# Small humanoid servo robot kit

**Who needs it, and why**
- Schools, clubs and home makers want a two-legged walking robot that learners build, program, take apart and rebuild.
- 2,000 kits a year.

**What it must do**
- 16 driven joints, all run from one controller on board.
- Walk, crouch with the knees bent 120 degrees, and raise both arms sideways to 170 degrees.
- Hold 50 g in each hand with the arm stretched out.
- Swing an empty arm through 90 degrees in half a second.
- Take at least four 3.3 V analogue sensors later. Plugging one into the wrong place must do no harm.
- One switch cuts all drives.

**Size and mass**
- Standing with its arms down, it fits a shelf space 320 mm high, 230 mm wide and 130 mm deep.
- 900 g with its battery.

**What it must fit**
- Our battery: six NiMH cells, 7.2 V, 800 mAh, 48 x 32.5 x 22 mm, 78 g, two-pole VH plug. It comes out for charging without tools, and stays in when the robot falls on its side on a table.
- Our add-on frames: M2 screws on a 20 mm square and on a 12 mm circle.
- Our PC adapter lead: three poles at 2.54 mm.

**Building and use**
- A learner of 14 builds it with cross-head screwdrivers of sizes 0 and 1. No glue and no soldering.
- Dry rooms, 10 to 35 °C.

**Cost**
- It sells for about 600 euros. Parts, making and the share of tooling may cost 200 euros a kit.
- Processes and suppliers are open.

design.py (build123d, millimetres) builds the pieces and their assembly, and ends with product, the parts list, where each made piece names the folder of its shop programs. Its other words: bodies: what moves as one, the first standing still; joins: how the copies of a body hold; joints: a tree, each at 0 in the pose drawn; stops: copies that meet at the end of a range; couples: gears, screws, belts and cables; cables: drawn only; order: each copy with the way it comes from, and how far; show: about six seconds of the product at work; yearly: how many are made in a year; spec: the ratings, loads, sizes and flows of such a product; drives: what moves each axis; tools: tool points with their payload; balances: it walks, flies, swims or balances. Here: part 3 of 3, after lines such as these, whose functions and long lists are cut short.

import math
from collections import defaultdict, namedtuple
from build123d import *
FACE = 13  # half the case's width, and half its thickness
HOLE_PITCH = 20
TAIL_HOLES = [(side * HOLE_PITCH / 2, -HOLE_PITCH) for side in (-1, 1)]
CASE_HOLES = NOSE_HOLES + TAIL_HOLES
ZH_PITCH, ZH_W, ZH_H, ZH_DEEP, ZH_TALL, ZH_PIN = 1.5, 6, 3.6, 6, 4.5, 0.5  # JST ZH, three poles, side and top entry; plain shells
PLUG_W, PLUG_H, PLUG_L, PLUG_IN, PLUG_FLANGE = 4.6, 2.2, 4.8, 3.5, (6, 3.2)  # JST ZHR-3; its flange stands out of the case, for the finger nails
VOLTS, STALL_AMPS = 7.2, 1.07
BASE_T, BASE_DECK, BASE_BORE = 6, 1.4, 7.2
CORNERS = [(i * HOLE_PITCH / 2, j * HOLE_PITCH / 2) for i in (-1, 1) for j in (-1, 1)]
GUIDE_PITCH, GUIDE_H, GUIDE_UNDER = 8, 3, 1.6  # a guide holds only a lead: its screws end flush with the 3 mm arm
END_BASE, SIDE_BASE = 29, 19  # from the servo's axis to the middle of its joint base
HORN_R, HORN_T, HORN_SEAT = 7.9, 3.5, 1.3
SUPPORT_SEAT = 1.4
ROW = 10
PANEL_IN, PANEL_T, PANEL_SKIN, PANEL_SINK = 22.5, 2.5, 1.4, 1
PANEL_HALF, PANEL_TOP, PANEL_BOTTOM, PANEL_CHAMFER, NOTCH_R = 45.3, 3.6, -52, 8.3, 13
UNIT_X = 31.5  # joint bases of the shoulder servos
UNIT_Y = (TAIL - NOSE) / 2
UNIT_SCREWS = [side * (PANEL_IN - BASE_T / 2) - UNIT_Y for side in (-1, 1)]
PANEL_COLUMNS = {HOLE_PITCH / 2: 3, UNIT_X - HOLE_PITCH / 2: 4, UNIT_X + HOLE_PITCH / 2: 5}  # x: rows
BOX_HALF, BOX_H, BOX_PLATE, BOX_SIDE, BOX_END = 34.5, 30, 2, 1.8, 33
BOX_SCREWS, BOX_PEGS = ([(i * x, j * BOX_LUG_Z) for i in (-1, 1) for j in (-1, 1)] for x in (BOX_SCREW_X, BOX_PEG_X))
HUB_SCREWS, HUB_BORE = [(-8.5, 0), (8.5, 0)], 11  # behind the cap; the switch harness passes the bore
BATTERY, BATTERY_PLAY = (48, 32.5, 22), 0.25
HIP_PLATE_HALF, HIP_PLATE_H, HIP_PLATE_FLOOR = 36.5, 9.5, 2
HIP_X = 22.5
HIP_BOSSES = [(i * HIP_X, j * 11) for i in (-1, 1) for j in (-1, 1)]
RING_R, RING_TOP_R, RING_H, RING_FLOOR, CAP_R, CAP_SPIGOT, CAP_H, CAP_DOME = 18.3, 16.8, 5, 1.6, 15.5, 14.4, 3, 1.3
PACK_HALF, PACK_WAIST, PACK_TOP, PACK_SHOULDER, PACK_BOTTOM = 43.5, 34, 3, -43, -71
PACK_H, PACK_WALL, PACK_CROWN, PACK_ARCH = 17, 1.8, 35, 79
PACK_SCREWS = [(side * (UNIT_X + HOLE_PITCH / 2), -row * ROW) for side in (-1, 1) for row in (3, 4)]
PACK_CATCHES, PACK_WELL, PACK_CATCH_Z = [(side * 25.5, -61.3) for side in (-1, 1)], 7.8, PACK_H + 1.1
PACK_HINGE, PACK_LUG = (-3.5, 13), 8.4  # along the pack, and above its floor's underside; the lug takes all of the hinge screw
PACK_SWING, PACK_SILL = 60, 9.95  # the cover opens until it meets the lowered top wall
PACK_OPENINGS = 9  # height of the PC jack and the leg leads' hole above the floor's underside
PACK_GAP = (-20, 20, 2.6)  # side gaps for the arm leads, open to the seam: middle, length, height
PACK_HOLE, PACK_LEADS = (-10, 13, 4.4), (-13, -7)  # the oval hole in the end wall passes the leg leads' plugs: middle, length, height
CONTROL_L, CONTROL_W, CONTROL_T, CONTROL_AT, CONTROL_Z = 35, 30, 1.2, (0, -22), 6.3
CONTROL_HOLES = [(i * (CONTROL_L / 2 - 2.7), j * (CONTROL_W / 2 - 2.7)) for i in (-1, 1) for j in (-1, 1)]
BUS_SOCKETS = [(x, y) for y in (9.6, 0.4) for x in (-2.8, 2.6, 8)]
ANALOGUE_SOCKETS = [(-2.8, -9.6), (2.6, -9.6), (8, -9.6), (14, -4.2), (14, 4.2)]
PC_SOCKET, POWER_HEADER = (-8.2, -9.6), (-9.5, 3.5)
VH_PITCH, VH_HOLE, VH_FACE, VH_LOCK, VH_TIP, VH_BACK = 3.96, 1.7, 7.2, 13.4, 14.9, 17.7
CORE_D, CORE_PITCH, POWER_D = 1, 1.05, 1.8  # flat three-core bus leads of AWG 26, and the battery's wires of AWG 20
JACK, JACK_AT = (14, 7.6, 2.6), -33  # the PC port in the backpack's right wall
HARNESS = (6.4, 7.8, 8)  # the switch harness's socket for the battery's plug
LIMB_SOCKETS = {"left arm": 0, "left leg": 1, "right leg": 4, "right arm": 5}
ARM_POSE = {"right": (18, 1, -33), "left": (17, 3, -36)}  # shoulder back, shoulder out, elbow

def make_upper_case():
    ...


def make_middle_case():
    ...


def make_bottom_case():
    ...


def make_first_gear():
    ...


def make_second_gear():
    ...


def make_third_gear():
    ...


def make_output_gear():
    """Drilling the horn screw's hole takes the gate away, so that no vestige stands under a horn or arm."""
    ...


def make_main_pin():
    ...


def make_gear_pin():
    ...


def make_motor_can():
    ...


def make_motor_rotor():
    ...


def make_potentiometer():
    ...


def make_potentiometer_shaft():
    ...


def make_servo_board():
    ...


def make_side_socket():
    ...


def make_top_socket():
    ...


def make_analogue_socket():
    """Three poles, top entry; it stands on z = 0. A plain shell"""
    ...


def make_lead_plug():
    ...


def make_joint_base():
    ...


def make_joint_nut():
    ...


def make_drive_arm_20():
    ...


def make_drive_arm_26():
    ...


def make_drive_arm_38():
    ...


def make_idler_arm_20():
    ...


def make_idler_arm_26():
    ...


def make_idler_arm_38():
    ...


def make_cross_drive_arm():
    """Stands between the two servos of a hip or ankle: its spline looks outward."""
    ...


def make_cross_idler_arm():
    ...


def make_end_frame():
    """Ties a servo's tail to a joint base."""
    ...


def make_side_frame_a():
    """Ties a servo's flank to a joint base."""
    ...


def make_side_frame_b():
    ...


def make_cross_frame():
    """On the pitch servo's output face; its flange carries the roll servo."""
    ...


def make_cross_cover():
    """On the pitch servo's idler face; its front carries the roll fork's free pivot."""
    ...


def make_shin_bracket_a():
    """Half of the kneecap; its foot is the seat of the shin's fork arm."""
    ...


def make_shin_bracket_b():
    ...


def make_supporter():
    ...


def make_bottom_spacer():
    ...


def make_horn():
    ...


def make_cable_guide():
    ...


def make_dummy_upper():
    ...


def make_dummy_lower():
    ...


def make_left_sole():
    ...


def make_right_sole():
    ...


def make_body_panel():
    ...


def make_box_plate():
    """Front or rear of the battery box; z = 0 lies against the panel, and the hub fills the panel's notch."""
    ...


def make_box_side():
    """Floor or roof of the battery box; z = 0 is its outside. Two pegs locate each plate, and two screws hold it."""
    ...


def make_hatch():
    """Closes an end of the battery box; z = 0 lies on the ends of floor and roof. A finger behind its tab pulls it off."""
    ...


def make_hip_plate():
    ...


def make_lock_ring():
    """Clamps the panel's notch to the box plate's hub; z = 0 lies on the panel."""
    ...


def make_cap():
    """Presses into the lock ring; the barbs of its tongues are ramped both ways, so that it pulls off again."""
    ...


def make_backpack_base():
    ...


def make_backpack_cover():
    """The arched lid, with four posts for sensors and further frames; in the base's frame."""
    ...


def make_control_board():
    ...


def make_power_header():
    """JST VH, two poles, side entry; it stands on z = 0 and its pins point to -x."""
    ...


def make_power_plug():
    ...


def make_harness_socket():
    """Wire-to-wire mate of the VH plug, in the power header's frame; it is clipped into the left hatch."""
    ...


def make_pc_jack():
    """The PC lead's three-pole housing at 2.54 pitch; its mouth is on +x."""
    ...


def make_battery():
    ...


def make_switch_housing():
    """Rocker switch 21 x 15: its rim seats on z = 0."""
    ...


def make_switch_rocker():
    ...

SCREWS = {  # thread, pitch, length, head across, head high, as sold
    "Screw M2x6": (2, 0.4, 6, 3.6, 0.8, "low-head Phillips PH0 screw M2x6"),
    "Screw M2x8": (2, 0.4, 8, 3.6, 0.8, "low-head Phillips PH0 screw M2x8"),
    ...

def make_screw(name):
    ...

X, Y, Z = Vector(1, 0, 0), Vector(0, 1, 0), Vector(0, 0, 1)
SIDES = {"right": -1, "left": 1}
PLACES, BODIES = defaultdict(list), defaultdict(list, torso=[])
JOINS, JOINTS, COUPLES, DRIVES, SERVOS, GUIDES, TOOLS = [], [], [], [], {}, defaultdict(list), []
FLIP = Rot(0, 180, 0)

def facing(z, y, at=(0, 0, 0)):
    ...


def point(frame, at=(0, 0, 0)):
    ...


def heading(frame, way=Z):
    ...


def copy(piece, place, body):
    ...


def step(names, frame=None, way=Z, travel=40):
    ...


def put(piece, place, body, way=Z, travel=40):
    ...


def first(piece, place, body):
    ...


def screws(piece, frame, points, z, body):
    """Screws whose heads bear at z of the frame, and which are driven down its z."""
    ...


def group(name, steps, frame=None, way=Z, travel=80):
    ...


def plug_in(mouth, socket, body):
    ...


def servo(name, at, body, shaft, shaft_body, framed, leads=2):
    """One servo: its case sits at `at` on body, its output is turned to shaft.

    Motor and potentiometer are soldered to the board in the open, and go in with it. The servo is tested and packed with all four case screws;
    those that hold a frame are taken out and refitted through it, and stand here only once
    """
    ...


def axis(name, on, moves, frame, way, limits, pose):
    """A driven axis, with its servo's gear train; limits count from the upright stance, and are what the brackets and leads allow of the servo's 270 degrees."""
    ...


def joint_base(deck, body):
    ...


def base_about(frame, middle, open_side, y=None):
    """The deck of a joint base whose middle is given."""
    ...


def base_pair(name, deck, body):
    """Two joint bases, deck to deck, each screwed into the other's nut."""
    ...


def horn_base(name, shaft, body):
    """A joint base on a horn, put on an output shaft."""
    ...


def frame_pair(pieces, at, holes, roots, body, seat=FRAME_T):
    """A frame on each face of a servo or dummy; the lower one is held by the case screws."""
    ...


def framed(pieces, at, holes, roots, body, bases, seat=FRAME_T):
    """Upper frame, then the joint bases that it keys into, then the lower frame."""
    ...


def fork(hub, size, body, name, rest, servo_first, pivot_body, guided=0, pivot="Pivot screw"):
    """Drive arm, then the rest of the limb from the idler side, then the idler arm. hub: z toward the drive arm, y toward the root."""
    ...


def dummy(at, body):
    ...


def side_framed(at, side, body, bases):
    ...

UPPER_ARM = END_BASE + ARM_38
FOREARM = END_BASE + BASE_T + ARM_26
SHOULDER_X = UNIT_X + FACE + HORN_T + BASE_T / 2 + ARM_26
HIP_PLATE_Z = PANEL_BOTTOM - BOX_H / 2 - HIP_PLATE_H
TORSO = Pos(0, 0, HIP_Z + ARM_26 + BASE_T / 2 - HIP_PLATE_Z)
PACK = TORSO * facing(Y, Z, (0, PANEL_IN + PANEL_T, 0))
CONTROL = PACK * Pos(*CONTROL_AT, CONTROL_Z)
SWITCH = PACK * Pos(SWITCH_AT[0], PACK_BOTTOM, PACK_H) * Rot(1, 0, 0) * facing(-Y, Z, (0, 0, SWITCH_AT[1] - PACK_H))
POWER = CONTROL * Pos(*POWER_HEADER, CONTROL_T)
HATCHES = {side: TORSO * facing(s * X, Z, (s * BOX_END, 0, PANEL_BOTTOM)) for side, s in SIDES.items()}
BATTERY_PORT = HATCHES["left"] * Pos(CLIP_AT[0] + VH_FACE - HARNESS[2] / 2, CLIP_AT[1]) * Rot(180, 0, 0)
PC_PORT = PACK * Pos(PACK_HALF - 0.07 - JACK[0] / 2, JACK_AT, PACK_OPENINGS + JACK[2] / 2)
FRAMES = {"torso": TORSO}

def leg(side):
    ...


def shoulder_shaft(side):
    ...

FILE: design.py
def arm(side):
    s, (back, out, bend) = SIDES[side], ARM_POSE[side]
    shoulder, upper, fore = (f"{side} {link}" for link in ("shoulder", "upper arm", "forearm"))
    FRAMES[shoulder] = TORSO * Pos(s * SHOULDER_X, UNIT_Y, -ROW) * Rot(back, 0, 0)
    FRAMES[upper] = FRAMES[shoulder] * Rot(0, -s * out, 0)
    elbow = FRAMES[upper] * Pos(0, 0, -UPPER_ARM)
    FRAMES[fore] = elbow * Rot(bend, 0, 0)
    roll_hub, roll_at = FRAMES[shoulder] * facing(-s * Y, -s * X), FRAMES[upper] * facing(-s * Y, Z)
    elbow_hub, elbow_at = elbow * facing(X, Z), FRAMES[fore] * facing(X, Z)
    hand = FRAMES[fore] * Pos(0, 0, -FOREARM) * facing(-Y, Z)
    ends, root = ("End frame", "End frame"), [(0, -END_BASE)]

    knuckle = base_about(hand, (s * SIDE_BASE, -HOLE_PITCH, 0), s * X, Z)
    hand_steps = [*dummy(hand, fore), *side_framed(hand, s, fore, group(side + " knuckle", joint_base(knuckle, fore), hand, -Z))]
    wrist = base_pair(side + " wrist", FRAMES[fore] * Pos(0, 0, -END_BASE - BASE_T / 2) * Rot(0, 0, 90), fore)
    fore_steps = [*servo(side + " elbow", elbow_at, fore, elbow_hub, upper, TAIL_HOLES, 1),
                  *framed(ends, elbow_at, TAIL_HOLES, root, fore, group(side + " wrist", wrist, elbow_at, -Z)),
                  *fork(hand, 26, fore, side + " hand", hand_steps, False, fore, pivot="Idler screw")]
    upper_base = joint_base(base_about(FRAMES[upper], (0, 0, -END_BASE), Z), upper)
    upper_steps = [*servo(shoulder + " roll", roll_at, upper, roll_hub, shoulder, TAIL_HOLES),
                   *framed(ends, roll_at, TAIL_HOLES, root, upper, group(upper + " base", upper_base, roll_at, -Z)),
                   *fork(elbow_hub, 38, upper, fore, fore_steps, False, fore, s)]
    axis(shoulder + " pitch", "torso", shoulder, TORSO * Pos(s * UNIT_X, UNIT_Y, -ROW), X, (-135, 135), back)
    axis(shoulder + " roll", shoulder, upper, FRAMES[shoulder], -s * Y, (-20, 190), out)
    axis(side + " elbow", upper, fore, elbow, X, (-120, 120), bend)
    TOOLS.append({"on": hand_steps[0]["put"][0], "at": point(hand, (0, -HOLE_PITCH, 0)), "payload_kg": 0.05})
    return [*horn_base(shoulder + " base", shoulder_shaft(side), shoulder), *fork(roll_hub, 26, shoulder, side + " arm", upper_steps, False, upper, -s, "Idler screw")]


def torso_unit(name, at, inside):
    """A servo or dummy between supporter and spacer, with a joint base toward each panel."""
    bases = sum([group(f"{name} base {k + 1}", joint_base(base_about(at, (0, y, 0), Y * math.copysign(1, -y)), "torso"), at, -Z) for k, y in enumerate(UNIT_SCREWS)], [])
    return inside + framed(("Supporter", "Bottom spacer"), at, CASE_HOLES, [(0, y) for y in UNIT_SCREWS], "torso", bases, SUPPORT_SEAT)


def battery_box(centre):
    tray, floor, roof = TORSO * Pos(0, 0, HIP_PLATE_Z), centre * Pos(0, 0, -BOX_H / 2), centre * Rot(180, 0, 0) * Pos(0, 0, -BOX_H / 2)
    rear, front = (centre * facing(way, Z, way * PANEL_IN) for way in (Y, -Y))
    steps = [first("Hip plate", tray, "torso")]
    for side, s in SIDES.items():
        steps += [*group(side + " hip base", joint_base(base_about(tray, (s * HIP_X, 0, -BASE_T / 2), -Z), "torso"), tray, -Z),
                  screws("Screw M2x6", tray * Pos(s * HIP_X, 0), CORNERS, HIP_PLATE_FLOOR, "torso")]
    return steps + [put("Box side", floor, "torso"), screws("Screw M2x6", floor, HIP_BOSSES, BOX_SIDE, "torso"),
                    put("Box plate", rear, "torso"), put("Box side", roof, "torso", Y), put("Box plate", front, "torso"),
                    *[screws("Screw M2x6", plate, BOX_SCREWS, 0, "torso") for plate in (rear, front)]]


def battery_and_hatches(centre):
    """The pack slides in with its lead behind it, and is plugged in at the left hatch, which comes off by hand for charging."""
    steps = [put("Hatch", HATCHES["right"], "torso"), put("Battery", centre, "torso", X, 80)]
    pair = [first("Harness socket", BATTERY_PORT, "torso"), put("Power plug", BATTERY_PORT, "torso", -X)]
    return steps + group("left hatch", [first("Hatch", HATCHES["left"], "torso"), *group("battery plug", pair, BATTERY_PORT, Z, 30)], HATCHES["left"], Z, 40)


def board_mouth(at):
    return CONTROL * Pos(*at, CONTROL_T + ZH_TALL) * Rot(0, 0, 90)


def controller():
    """The control board with its sockets; the four limbs' leads go into the bus sockets."""
    board = copy("Control board", CONTROL, "torso")
    buses = [copy("Bus socket", board_mouth(at), "torso") for at in BUS_SOCKETS]
    others = [copy("Analogue socket", CONTROL * Pos(*at, CONTROL_T), "torso") for at in ANALOGUE_SOCKETS] + [copy("PC socket", board_mouth(PC_SOCKET), "torso")]
    header, plug = copy("Power header", POWER, "torso"), copy("Power plug", POWER, "torso")
    JOINS.extend([[part, board, "solder"] for part in buses + others + [header]] + [[plug, header, "press"]])  # the plug is latched
    return [*group("controller", [step([board]), step(buses + others + [header], CONTROL), step([plug], CONTROL, -X, 15)], CONTROL),
            screws("Screw M2x6", CONTROL, CONTROL_HOLES, CONTROL_T, "torso"),
            step([plug_in(board_mouth(BUS_SOCKETS[k]), buses[k], "torso") for k in LIMB_SOCKETS.values()] + [plug_in(board_mouth(PC_SOCKET), others[-1], "torso")],
                 CONTROL)]

def torso():
    rear, front = (TORSO * facing(way, Z, way * PANEL_IN) for way in (Y, -Y))
    centre, neck = TORSO * Pos(0, 0, PANEL_BOTTOM), TORSO * Pos(0, UNIT_Y, -ROW)
    panel_screws = [(side * x, -row * ROW) for x in PANEL_COLUMNS for row in (0, 2) for side in (-1, 1)]
    steps = [first("Body panel", rear, "torso"), *group("neck", torso_unit("neck", neck, dummy(neck, "torso")), front)]
    for side, s in SIDES.items():
        at, name = TORSO * facing(s * X, Y, (s * UNIT_X, UNIT_Y, -ROW)), side + " shoulder pitch"
        steps += group(name, torso_unit(name, at, servo(name, at, "torso", shoulder_shaft(side), side + " shoulder", CASE_HOLES)), front)
    ring = front * Pos(0, PANEL_BOTTOM, PANEL_T)
    steps += [screws("Screw M2x6", rear, panel_screws, PANEL_T - PANEL_SINK, "torso"), *group("battery box", battery_box(centre), front),
              put("Backpack base", PACK, "torso"), screws("Screw M2x8", rear * FLIP, PACK_SCREWS, 0, "torso"),
              screws("Screw M2x6", PACK * Pos(0, PANEL_BOTTOM), HUB_SCREWS, PACK_WALL, "torso"),
              put("Body panel", front, "torso"), screws("Screw M2x6", front, panel_screws, PANEL_T - PANEL_SINK, "torso"),
              put("Lock ring", ring, "torso"), screws("Screw M2x6", ring, HUB_SCREWS, RING_FLOOR, "torso"), put("Cap", ring * Pos(0, 0, RING_H), "torso"),
              step([copy("Switch housing", SWITCH, "torso"), copy("Switch rocker", SWITCH * Pos(0, 0, 1) * Rot(0, 10, 0), "rocker")], SWITCH),
              *controller(), put("PC jack", PC_PORT, "torso", X), *battery_and_hatches(centre)]
    JOINS.extend([["Cap-1", "Lock ring-1", "snap"], ["Switch housing-1", "Backpack base-1", "snap"], ["PC jack-1", "Backpack base-1", "snap"],
                  ["Harness socket-1", "Hatch-2", "snap"], ["Power plug-2", "Harness socket-1", "press"],  # the plug is latched
                  *[[f"Hatch-{i}", f"Box plate-{j}", "snap"] for i in (1, 2) for j in (1, 2)]])
    JOINTS.append({"name": "power switch", "type": "hinge", "on": "torso", "moves": "rocker", "at": point(SWITCH, (0, 0, 1)), "axis": heading(SWITCH, Y),
                   "range": [-20, 0], "holds_by": ["Switch rocker-1", "Switch housing-1"]})
    rise = FACE + HORN_T + BASE_T / 2 + SIDE_BASE
    head, brow = neck * facing(-X, Y, (0, 0, rise)), neck * facing(-X, -Y, (0, -HOLE_PITCH, rise))
    upper, lower = frame_pair(("Side frame A", "Side frame B"), brow, [(HOLE_PITCH / 2, y) for y in (0, -HOLE_PITCH)], [(SIDE_BASE, -HOLE_PITCH)], "torso")
    return steps + [*horn_base("head base", neck * Rot(0, 0, 90), "torso"), *group("head", dummy(head, "torso") + upper[:2] + lower[:2], neck), upper[2], lower[2]]


def close_backpack():
    """The cover swings on two screws once its two catch screws are out."""
    wall_at = PACK_HALF - (PACK_H - PACK_HINGE[1] - 2.5) * math.tan(math.radians(1))
    steps = [put("Backpack cover", PACK, "cover"),
             *[screws("Root screw", PACK * facing(s * X, Z, (0, *PACK_HINGE)), [(0, 0)], wall_at, "cover") for s in SIDES.values()]]
    catches, pitch, turns = [f"catch screw {k}" for k in (1, 2)], SCREWS["Idler screw"][1], 5
    for name, at in zip(catches, PACK_CATCHES):
        steps.append(screws("Idler screw", PACK, [at], PACK_CATCH_Z, name))
        JOINTS.append({"name": name, "type": "screw", "on": "torso", "moves": name, "at": point(PACK, (*at, PACK_H)), "axis": heading(PACK),
                       "pitch": pitch, "range": [0, 360 * turns], "comes_out": True})
    JOINTS.append({"name": "backpack cover", "type": "hinge", "on": "torso", "moves": "cover", "at": point(PACK, (0, *PACK_HINGE)), "axis": heading(PACK, -X),
                   "range": [0, PACK_SWING], "after": {name: 360 * turns for name in catches}, "holds_by": "hand"})
    return steps


ORDER = [*torso(), *leg("right"), *leg("left"), *arm("right"), *arm("left"), *close_backpack()]


# ---------------------------------------------------------------- leads: each is a row of stations (body, point, way along it, way across it)

def held(body, frame):
    """A station that a plug, gap or guide holds: the lead runs along the frame's z, and lies flat along its x."""
    return body, frame.position, Vector(heading(frame)), Vector(heading(frame, X))


def via(body, *points):
    return [(body, Vector(point(FRAMES[body], at)), None, None) for at in points]


def plug(name, socket, way):
    """The back of a servo's plug: the lead leaves it (1) or arrives (-1)."""
    return held(SERVOS[name]["body"], SERVOS[name]["mouths"][socket] * Pos(0, 0, PLUG_L - PLUG_IN) * Rot(90 - 90 * way, 0, 0))


def from_board(at):
    return held("torso", board_mouth(at) * Pos(0, 0, PLUG_L - PLUG_IN))


def side_gap(side):
    return held("torso", PACK * facing(-SIDES[side] * X, Z, (-SIDES[side] * (PACK_HALF - 1), PACK_GAP[0] + 3.9, PACK_H - PACK_GAP[2] / 2)))


def end_gap(k):
    return held("torso", PACK * facing(-Y, Z, (PACK_LEADS[k], PACK_BOTTOM + 1, PACK_OPENINGS + PACK_HOLE[2] / 2)))


def under(body, way):
    """Into the first guide of a link and out of its last; way is along the link's frame."""
    run = Vector(heading(FRAMES[body], way))
    places = sorted((place * Pos(0, 0, GUIDE_UNDER / 2) for place in GUIDES[body]), key=lambda place: place.position.dot(run))
    return [(body, place.position + run * reach, run, Vector(heading(place, X))) for place, reach in ((places[0], -GUIDE_PITCH / 2), (places[-1], GUIDE_PITCH / 2))]


def cores(stations, offsets=(-CORE_PITCH, 0, CORE_PITCH), d=CORE_D, finish="black rubber"):
    """The cores of a lead, side by side; between two held stations it twists evenly."""
    bodies, points, ways, flats = (list(column) for column in zip(*stations))
    holds = [k for k, way in enumerate(ways) if way is not None]
    for k in set(range(len(points))) - set(holds):
        ways[k] = ((points[k] - points[k - 1]).normalized() + (points[k + 1] - points[k]).normalized()).normalized()
    carried = lambda flat, a, b: flat - (ways[a] + ways[b]) * (flat.dot(ways[b]) / (1 + ways[a].dot(ways[b])))
    for start, end in zip(holds, holds[1:]):
        ahead, behind = {start: flats[start]}, {end: flats[end]}
        for k in range(end - start):
            ahead[start + k + 1], behind[end - k - 1] = carried(ahead[start + k], start + k, start + k + 1), carried(behind[end - k], end - k, end - k - 1)
        turned = math.copysign(1, ahead[end].dot(flats[end]))
        for k in range(start + 1, end + 1):
            flats[k] = (ahead[k] * (end - k) + behind[k] * (turned * (k - start))).normalized()
    return [{"d": d, "finish": finish, "through": [[body, [round(v, 2) for v in at + flat * offset], [round(v, 3) for v in way]] for body, at, way,
                            flat in zip(bodies, points, ways, flats)]}
            for offset in offsets]


def battery_pole(side):
    return held("torso", TORSO * facing(X, Z, (BATTERY[0] / 2, 8, PANEL_BOTTOM + 8.5 + side)))


def switch_tab(x, way):
    return held("torso", SWITCH * facing(-way * Z, Y, (x, 0, -20)))


def power_pole(port, side):
    return held("torso", port * facing(X, Z, (-VH_BACK, side * VH_PITCH / 2, 3.2)))


def harness_pole(side):
    return held("torso", BATTERY_PORT * facing(X, Z, (HARNESS[2] - VH_FACE, side * VH_PITCH / 2, 3.2)))


# Leads cross the joints on their axes. The loops outside a shoulder give way as the arm rises, and the slack for its pitch lies in the torso.
LEADS = [
    [from_board(BUS_SOCKETS[LIMB_SOCKETS["right arm"]]), *via("torso", (-14, 46, -20.5), (-28, 43, -16)), side_gap("right"),
     *via("torso", (-48.5, 37.5, -17.5), (-49, 29.5, -22.5), (-47.5, 19.5, -30), (-32, 14, -31.5), (-17, 12, -29), (-14.5, 14, -20), (-13.5, 14.5, -0.5), (-17.5, 12.5, 7), (-21.5, 5, 8)),
     plug("right shoulder pitch", 0, -1)],
    [plug("right shoulder pitch", 1, 1), *via("torso", (-21.5, -4.5, 6.5), (-18, -5.5, 7.5), (-14.5, -6, 5), (-14, -5, -0.5), (-14, -2.5, -5.5), (-15, -0.5, -22),
     (-10, -4, -32), (-8, -13.5, -32.5), (-17, -19, -32.5), (-28, -14, -32), (-36, -3, -32), (-52.5, 10, -35.5)),
     *via("right shoulder", (27, 19, -6)), *under("right shoulder", -X),
     *via("right upper arm", (0, 20.5, 0), (-12.5, 20, -1), (-19.5, 8, -0.5), (-18.5, -5.5, -4)), plug("right shoulder roll", 0, -1)],
    [plug("right shoulder roll", 1, 1), *via("right upper arm", (-19.5, -7, -12.5), (-22, -2.5, -20)), *under("right upper arm", -Z),
     *via("right forearm", (-20.5, 0, 0), (-20.5, 2, -12), (-18.5, 11, -21), (-12, 17.5, -20), (-9, 21, -11)), plug("right elbow", 0, -1)],
    [from_board(BUS_SOCKETS[LIMB_SOCKETS["left arm"]]), *via("torso", (9, 46, -13), (28, 44, -14)), side_gap("left"),
     *via("torso", (48.5, 37.5, -17.5), (49, 29.5, -22.5), (47.5, 19, -29), (36, 10, -31), (25, 4, -29)), plug("left shoulder pitch", 0, -1)],
    [plug("left shoulder pitch", 1, 1), *via("torso", (22, -3, -30), (15, -2, -33), (8, -7, -32), (8.5, -15, -32), (17, -18.5, -33),
     (28, -14, -32), (36, -4, -32), (51.5, 10.5, -33.5)),
     *via("left shoulder", (-28, 20.5, -7.5)), *under("left shoulder", X),
     *via("left upper arm", (0, 20.5, 0), (15.5, 22, 0), (22.5, 16.5, -3), (18.5, 9.5, -5)), plug("left shoulder roll", 0, -1)],
    [plug("left shoulder roll", 1, 1), *via("left upper arm", (19.5, 7, -12.5), (22, 2.5, -20)), *under("left upper arm", -Z),
     *via("left forearm", (20.5, 0, 0), (20.5, 2, -12), (19, 11, -21), (10, 17.5, -20), (-5, 20, -10)), plug("left elbow", 0, -1)],
    [from_board(BUS_SOCKETS[LIMB_SOCKETS["right leg"]]), *via("torso", (-1.5, 45.5, -26.5), (2, 43, -44), (7, 37, -61)), end_gap(1),
     *via("torso", (3, 41, -80), (-10, 52, -88)),
     *via("right hip", (0, 54, 0), (0, 53.5, -12), (14, 51.5, -17.5), (19.5, 45.5, -14.5)), plug("right hip roll", 1, -1)],
    [plug("right hip roll", 0, 1), *via("right hip", (19, 35, -6), (18, 22, -8.5), (11, 16, -10), (0, 17.5, -10), (-6.5, 17, -6.5)), plug("right hip pitch", 0, -1)],
    [plug("right hip pitch", 1, 1), *via("right hip", (-12, 18, -11.5), (-18.5, 17, -9), (-19.5, 13, -1.5), (-19.5, 5.5, 3.5), (-19.5, 0, 0)), *under("right thigh", -Z),
     *via("right shin", (-19.5, 0, 0), (-20, -6, -7), (-19, -7, -15), (-12.5, -6, -18)), plug("right knee", 0, -1)],
    [plug("right knee", 1, 1), *via("right shin", (-12.5, -12, -18), (-20.5, -12.5, -14.5), (-22, -18.5, -9.5), (-21, -24, -11.5)), *under("right shin", -Z),
     *via("right ankle", (-19.5, 0, 0), (-19.5, 5.5, -1), (-19.5, 11, 5), (-17.5, 15, 13), (-6, 14.5, 13.5), (5.5, 17.5, 12)), plug("right ankle pitch", 1, -1)],
    [plug("right ankle pitch", 0, 1), *via("right ankle", (6, 17.5, 7), (-0.5, 17.5, 9.5), (-11, 16, 9.5), (-19, 22, 8), (-20, 35, 6)), plug("right ankle roll", 0, -1)],
    [from_board(BUS_SOCKETS[LIMB_SOCKETS["left leg"]]), *via("torso", (0.5, 49, -18), (9, 48, -40), (13, 38, -60)), end_gap(0),
     *via("torso", (14, 41, -80), (17, 52, -88)),
     *via("left hip", (0, 54, 0), (3, 54, -11), (14.5, 51.5, -16), (19, 45, -14)), plug("left hip roll", 1, -1)],
    [plug("left hip roll", 0, 1), *via("left hip", (19, 35, -6), (18, 22, -8.5), (10.5, 16.5, -9.5), (0, 17.5, -10), (-6.5, 17, -6.5)), plug("left hip pitch", 0, -1)],
    [plug("left hip pitch", 1, 1), *via("left hip", (-5.5, 17.5, -12), (9, 14.5, -14.5), (18, 14.5, -12.5), (19.5, 13.5, -2), (19.5, 5.5, 3.5), (19.5, 0, 0)),
     *under("left thigh", -Z),
     *via("left shin", (19.5, 0, 0), (20, -6, -7), (18.5, -7, -14.5), (11, -7, -16.5), (-3, -6, -19)), plug("left knee", 0, -1)],
    [plug("left knee", 1, 1), *via("left shin", (-3.5, -11.5, -19), (12, -13, -18.5), (19.5, -12.5, -14.5), (21.5, -18, -9.5), (20.5, -24, -11.5)),
     *under("left shin", -Z),
     *via("left ankle", (19.5, 0, 0), (19.5, 6, -1), (19.5, 11, 5), (18.5, 16.5, 10.5), (12, 18, 12)), plug("left ankle pitch", 1, -1)],
    [plug("left ankle pitch", 0, 1), *via("left ankle", (6.5, 17, 6.5), (0, 17.5, 10), (-11, 16, 10.5), (-18, 22, 8.5), (-19, 35, 6)), plug("left ankle roll", 0, -1)],
    [from_board(PC_SOCKET), *via("torso", (2, 50, -32), (-14, 48, -33), (-23, 38, -33)), held("torso", PC_PORT * facing(X, Z, (-JACK[0] / 2, 0, 0)))],
]
# The harness runs beside the pack, between the rear plate's ribs; the slack that lets the hatch come off lies in the backpack
PLUS_WIRES = [
    [battery_pole(1), *via("torso", (29.8, 2, -42.5), (29.8, -9, -42.5), (29.8, -17, -50)), power_pole(BATTERY_PORT, 1)],
    [harness_pole(1), *via("torso", (29.3, 13.5, -57), (23.5, 17.9, -55.5), (8, 17.8, -54), (1.5, 24, -54), (1.5, 30, -53.5), (3, 36, -47.5), (-2, 37, -40.5), (-9, 35, -43.5)),
     switch_tab(0, -1)],
    [switch_tab(7, 1), *via("torso", (-13, 31.5, -41), (8, 29.5, -40), (28.5, 33, -35.5), (35.5, 35, -25.5), (32.5, 35.5, -18.5)), power_pole(POWER, 1)],
]
MINUS_WIRES = [
    [battery_pole(-1), *via("torso", (29, 2, -44.5), (28, -9, -42.5), (28, -16.5, -48)), power_pole(BATTERY_PORT, -1)],
    [harness_pole(-1), *via("torso", (29.3, 13.5, -53), (23.5, 17.9, -52), (8, 17.8, -50.5), (1.5, 24, -50.5), (7.5, 31, -51), (22, 33, -53), (33, 35, -45), (35.5, 39, -34),
     (33, 36.5, -23)), power_pole(POWER, -1)],
]

# Rails: 7.2 V from the six-cell pack (800 mAh, with a 5.5 A resettable fuse between its cells) goes on AWG 20 through its plug and the rocker switch (10 A each)
#   to the control board's 10 A fuse, through a resettable fuse at each bus socket, and on the supply and ground cores of every bus lead.
#   A servo takes 1.07 A as it starts or stalls: 3.2 A an arm, 5.35 A a leg. With all sixteen stalled, the pack's 0.22 ohm holds the sum to 10 A.
#   A leg takes about 0.7 A in walking. The series' bus plugs are rated 1 A for good, and bear a limb's peak only for moments: each socket's fuse holds 1.1 A,
#   opens from 2.2 A, and cuts a blocked leg off in about a second.
#   3.3 V comes from a regulator on the control board (50 mA: processor, motion memory, analogue sockets) and from one on each servo board (10 mA).
# Motors: each has its own bridge of four MOSFETs (12 A) on the servo board to which its two tabs are soldered.
# Encoders: each potentiometer's three legs are soldered to the same board, and read by its processor.
# Leads (supply, ground, half-duplex signal): bus 1 feeds the left arm and leg, bus 2 the right; arm: board, shoulder pitch, shoulder roll, elbow;
#   leg: board, hip roll, hip pitch, knee, ankle pitch, ankle roll. The PC lead brings the board's serial port out to the jack.
# Stop: the rocker switch lies in the pack's plus wire and cuts all drives. There are no brakes or fans.
CABLES = [*[core for lead in LEADS for core in cores(lead)],
          *[core for wire in PLUS_WIRES for core in cores(wire, [0], POWER_D, "#b0231c rubber")], *[core for wire in MINUS_WIRES for core in cores(wire, [0], POWER_D)]]


def copies(piece, shape):
    return [place * shape for place in PLACES[piece]]


if __name__ == "__main__":
    assembly = Compound(children=[
        *copies("Upper case", make_upper_case()),  # Upper case
        *copies("Middle case", make_middle_case()),  # Middle case
        *copies("Bottom case", make_bottom_case()),  # Bottom case
        *copies("First gear", make_first_gear()),  # First gear
        *copies("Second gear", make_second_gear()),  # Second gear
        *copies("Third gear", make_third_gear()),  # Third gear
        *copies("Output gear", make_output_gear()),  # Output gear
        *copies("Servo board", make_servo_board()),  # Servo board
        *copies("Control board", make_control_board()),  # Control board
        *copies("Joint base", make_joint_base()),  # Joint base
        *copies("Joint nut", make_joint_nut()),  # Joint nut
        *copies("Drive arm 20", make_drive_arm_20()),  # Drive arm 20
        *copies("Drive arm 26", make_drive_arm_26()),  # Drive arm 26
        *copies("Drive arm 38", make_drive_arm_38()),  # Drive arm 38
        *copies("Idler arm 20", make_idler_arm_20()),  # Idler arm 20
        *copies("Idler arm 26", make_idler_arm_26()),  # Idler arm 26
        *copies("Idler arm 38", make_idler_arm_38()),  # Idler arm 38
        *copies("Cross drive arm", make_cross_drive_arm()),  # Cross drive arm
        *copies("Cross idler arm", make_cross_idler_arm()),  # Cross idler arm
        *copies("End frame", make_end_frame()),  # End frame
        *copies("Side frame A", make_side_frame_a()),  # Side frame A
        *copies("Side frame B", make_side_frame_b()),  # Side frame B
        *copies("Cross frame", make_cross_frame()),  # Cross frame
        *copies("Cross cover", make_cross_cover()),  # Cross cover
        *copies("Shin bracket A", make_shin_bracket_a()),  # Shin bracket A
        *copies("Shin bracket B", make_shin_bracket_b()),  # Shin bracket B
        *copies("Supporter", make_supporter()),  # Supporter
        *copies("Bottom spacer", make_bottom_spacer()),  # Bottom spacer
        *copies("Horn", make_horn()),  # Horn
        *copies("Dummy upper", make_dummy_upper()),  # Dummy upper
        *copies("Dummy lower", make_dummy_lower()),  # Dummy lower
        *copies("Left sole", make_left_sole()),  # Left sole
        *copies("Right sole", make_right_sole()),  # Right sole
        *copies("Cable guide", make_cable_guide()),  # Cable guide
        *copies("Body panel", make_body_panel()),  # Body panel
        *copies("Lock ring", make_lock_ring()),  # Lock ring
        *copies("Cap", make_cap()),  # Cap
        *copies("Backpack base", make_backpack_base()),  # Backpack base
        *copies("Backpack cover", make_backpack_cover()),  # Backpack cover
        *copies("Box plate", make_box_plate()),  # Box plate
        *copies("Box side", make_box_side()),  # Box side
        *copies("Hatch", make_hatch()),  # Hatch
        *copies("Hip plate", make_hip_plate()),  # Hip plate
        *copies("Motor can", make_motor_can()),  # Motor can
        *copies("Motor rotor", make_motor_rotor()),  # Motor rotor
        *copies("Potentiometer", make_potentiometer()),  # Potentiometer
        *copies("Potentiometer shaft", make_potentiometer_shaft()),  # Potentiometer shaft
        *copies("Main pin", make_main_pin()),  # Main pin
        *copies("Gear pin", make_gear_pin()),  # Gear pin
        *copies("Servo socket", make_side_socket()),  # Servo socket
        *copies("Bus socket", make_top_socket()),  # Bus socket
        *copies("Analogue socket", make_analogue_socket()),  # Analogue socket
        *copies("PC socket", make_top_socket()),  # PC socket
        *copies("Lead plug", make_lead_plug()),  # Lead plug
        *copies("Power header", make_power_header()),  # Power header
        *copies("Power plug", make_power_plug()),  # Power plug
        *copies("Harness socket", make_harness_socket()),  # Harness socket
        *copies("PC jack", make_pc_jack()),  # PC jack
        *copies("Battery", make_battery()),  # Battery
        *copies("Switch housing", make_switch_housing()),  # Switch housing
        *copies("Switch rocker", make_switch_rocker()),  # Switch rocker
        *copies("Screw M2x6", make_screw("Screw M2x6")),  # Screw M2x6
        *copies("Screw M2x8", make_screw("Screw M2x8")),  # Screw M2x8
        *copies("Case screw", make_screw("Case screw")),  # Case screw
        *copies("Root screw", make_screw("Root screw")),  # Root screw
        *copies("Idler screw", make_screw("Idler screw")),  # Idler screw
        *copies("Pivot screw", make_screw("Pivot screw")),  # Pivot screw
        *copies("Horn screw", make_screw("Horn screw")),  # Horn screw
    ])

NYLON, GEAR_RESIN = "PA6-GF30", "PBT-GF30"
BLACK, GREY, FROSTED, IVORY = "#2b292b plastic", "#bdbbbc plastic", "clear", "#e6dcc0 plastic"
MOTOR = "iron-core brushed DC motor 15.5 x 12 x 11.5 with brass pinion, 7.4 V, 16400 rpm, 1.07 A and 3.7 mN m at stall"
POT = "servo potentiometer 5k, 8 mm, without stops, 2 mm D-shaft"
ROCKER = "snap-in power rocker switch of the switch harness, 1-pole, 10 A"
MADE = {
    "Upper case": (NYLON, BLACK),
    "Middle case": (NYLON, BLACK),
    "Bottom case": (NYLON, BLACK),
    "First gear": (GEAR_RESIN, "white plastic"),
    "Second gear": (GEAR_RESIN, "white plastic"),
    "Third gear": (GEAR_RESIN, BLACK),
    "Output gear": (GEAR_RESIN, BLACK),
    "Servo board": ("FR4", "green"),
    "Control board": ("FR4", "black"),
    "Joint base": (NYLON, BLACK),
    "Joint nut": ("PA6", BLACK),
    "Drive arm 20": (NYLON, BLACK),
    "Drive arm 26": (NYLON, BLACK),
    "Drive arm 38": (NYLON, BLACK),
    "Idler arm 20": (NYLON, BLACK),
    "Idler arm 26": (NYLON, BLACK),
    "Idler arm 38": (NYLON, BLACK),
    "Cross drive arm": (NYLON, BLACK),
    "Cross idler arm": (NYLON, BLACK),
    "End frame": (NYLON, BLACK),
    "Side frame A": (NYLON, BLACK),
    "Side frame B": (NYLON, BLACK),
    "Cross frame": (NYLON, BLACK),
    "Cross cover": (NYLON, BLACK),
    "Shin bracket A": (NYLON, BLACK),
    "Shin bracket B": (NYLON, BLACK),
    "Supporter": (NYLON, BLACK),
    "Bottom spacer": (NYLON, BLACK),
    "Horn": (NYLON, BLACK),
    "Dummy upper": ("PA6", BLACK),
    "Dummy lower": ("PA6", BLACK),
    "Left sole": ("ABS", BLACK),
    "Right sole": ("ABS", BLACK),
    "Cable guide": ("PA6", "#d9d6cf plastic"),
    "Body panel": ("ABS", GREY),
    "Lock ring": ("ABS", GREY),
    "Cap": ("ABS", GREY),
    "Backpack base": ("ABS", GREY),
    "Backpack cover": ("ABS", GREY),
    "Box plate": ("PC", FROSTED),
    "Box side": ("PC", FROSTED),
    "Hatch": ("PC", FROSTED),
    "Hip plate": ("PC", FROSTED),
}
BOUGHT = {
    "Motor can": {"bought": MOTOR, "material": "steel", "finish": "zinc steel", "grams": 10.5},
    "Motor rotor": {"bought": MOTOR, "material": "brass", "finish": "brass", "grams": 0.11},
    "Potentiometer": {"bought": POT, "material": "PBT", "finish": "black plastic", "grams": 0.5},
    "Potentiometer shaft": {"bought": POT, "material": "steel", "finish": "steel", "grams": 0.2},
    "Main pin": {"bought": "hardened and ground steel pin 1.5 x 11.5", "material": "steel", "finish": "steel", "grams": 0.16},
    "Gear pin": {"bought": "hardened and ground steel pin 1.2 x 7.5", "material": "steel", "finish": "steel", "grams": 0.07},
    "Servo socket": {"bought": "JST ZH S3B-ZR socket, 3 poles, side entry", "material": "PA66", "finish": IVORY, "grams": 0.15},
    "Bus socket": {"bought": "JST ZH B3B-ZR socket, 3 poles, natural", "material": "PA66", "finish": IVORY, "grams": 0.15},
    "Analogue socket": {"bought": "1.25 mm socket of the PicoBlade 53047-0310 pattern, 3 poles, green", "material": "PA66", "finish": "#3f9a3a plastic", "grams": 0.15},
    "PC socket": {"bought": "JST ZH B3B-ZR socket, 3 poles, blue", "material": "PA66", "finish": "#1f3f9a plastic", "grams": 0.15},
    "Lead plug": {"bought": "JST ZHR-3 plug, crimped on its lead", "material": "PA66", "finish": IVORY, "grams": 0.1},
    "Power header": {"bought": "JST VH B2PS-VH header, 2 poles, 10 A", "material": "PA66", "finish": "white plastic", "grams": 0.8},
    "Power plug": {"bought": "JST VHR-2N plug, crimped on its leads, 10 A", "material": "PA66", "finish": "white plastic", "grams": 0.7},
    "Harness socket": {"bought": "VH-compatible wire-to-wire socket of the switch harness, 2 poles, 10 A", "material": "PA66", "finish": "white plastic", "grams": 0.9},
    "PC jack": {"bought": "snap-in 3-pole 2.54 mm socket of the 100 mm PC adapter lead", "material": "PBT", "finish": "black plastic", "grams": 0.5},
    "Battery": {"bought": "NiMH battery pack, 6 cells, 7.2 V 800 mAh, 48 x 32.5 x 22, with 5.5 A resettable fuse", "material": "steel", "finish": "#8d8f94 plastic", "grams": 78},
    "Switch housing": {"bought": ROCKER, "material": "PA66", "finish": "black plastic", "grams": 3},
    "Switch rocker": {"bought": ROCKER, "material": "PA66", "finish": "black plastic", "grams": 1},
}


def posture(sides=SIDES, **moves):
    return {f"{side} {joint.replace('_', ' ')}": angle for joint, angle in moves.items() for side in sides}


STAND = {drive["joint"]: 0 for drive in DRIVES}


def stride(lifted, standing):
    """The weight goes over one foot, the other swings ahead, and the arms swing against the legs."""
    return {**STAND, **posture([lifted], hip_roll=7, hip_pitch=-45, knee=55, ankle_pitch=-10, ankle_roll=7, shoulder_pitch=20, shoulder_roll=12),
            **posture([standing], hip_roll=-18, hip_pitch=4, ankle_pitch=-4, ankle_roll=-18, shoulder_pitch=-60, shoulder_roll=8, elbow=-35)}


product = {
    "name": "Kondo -humanoid servo robot",
    "yearly": 2000,
    "pieces": {
        **{name: {"folder": name.lower().replace(" ", "_"), "material": material, "finish": finish} for name, (material, finish) in MADE.items()},
        **BOUGHT,
        **{name: {"bought": sold, "material": "steel", "finish": "blackened steel" if sold.endswith("black") else "nickel",
                  "threads": [{"male": True, "d": d, "pitch": -pitch, "from": [0, 0, 0], "to": [0, 0, -length]}]}
           for name, (d, pitch, length, _, _, sold) in SCREWS.items()},
    },
    "bodies": dict(BODIES),
    "joins": JOINS,
    "joints": sorted(JOINTS, key=lambda joint: "range" not in joint),
    "stops": [{"joint": "backpack cover", "at": PACK_SWING, "between": ["Backpack cover-1", "Backpack base-1"]}],
    "couples": COUPLES,
    "drives": DRIVES,
    "tools": TOOLS,
    "balances": True,
    "cables": CABLES,
    "order": ORDER,
    "show": [
        {"move": stride("right", "left"), "seconds": 0.7},
        {"move": stride("left", "right"), "seconds": 0.8},
        {"move": stride("right", "left"), "seconds": 0.8},
        {"move": {**STAND, **posture(hip_pitch=-48, knee=78, ankle_pitch=-30, shoulder_pitch=-105, shoulder_roll=8, elbow=25)}, "seconds": 1},
        {"move": {**STAND, **posture(hip_roll=5, ankle_roll=5, shoulder_pitch=-17, shoulder_roll=140, elbow=20)}, "seconds": 1},
        {"move": posture(shoulder_roll=100, elbow=-40), "seconds": 0.4},
        {"move": posture(shoulder_roll=140, elbow=20), "seconds": 0.4},
        {"move": STAND, "seconds": 0.9},
    ],
    "spec": {"grams": 900, "volts": VOLTS},
}
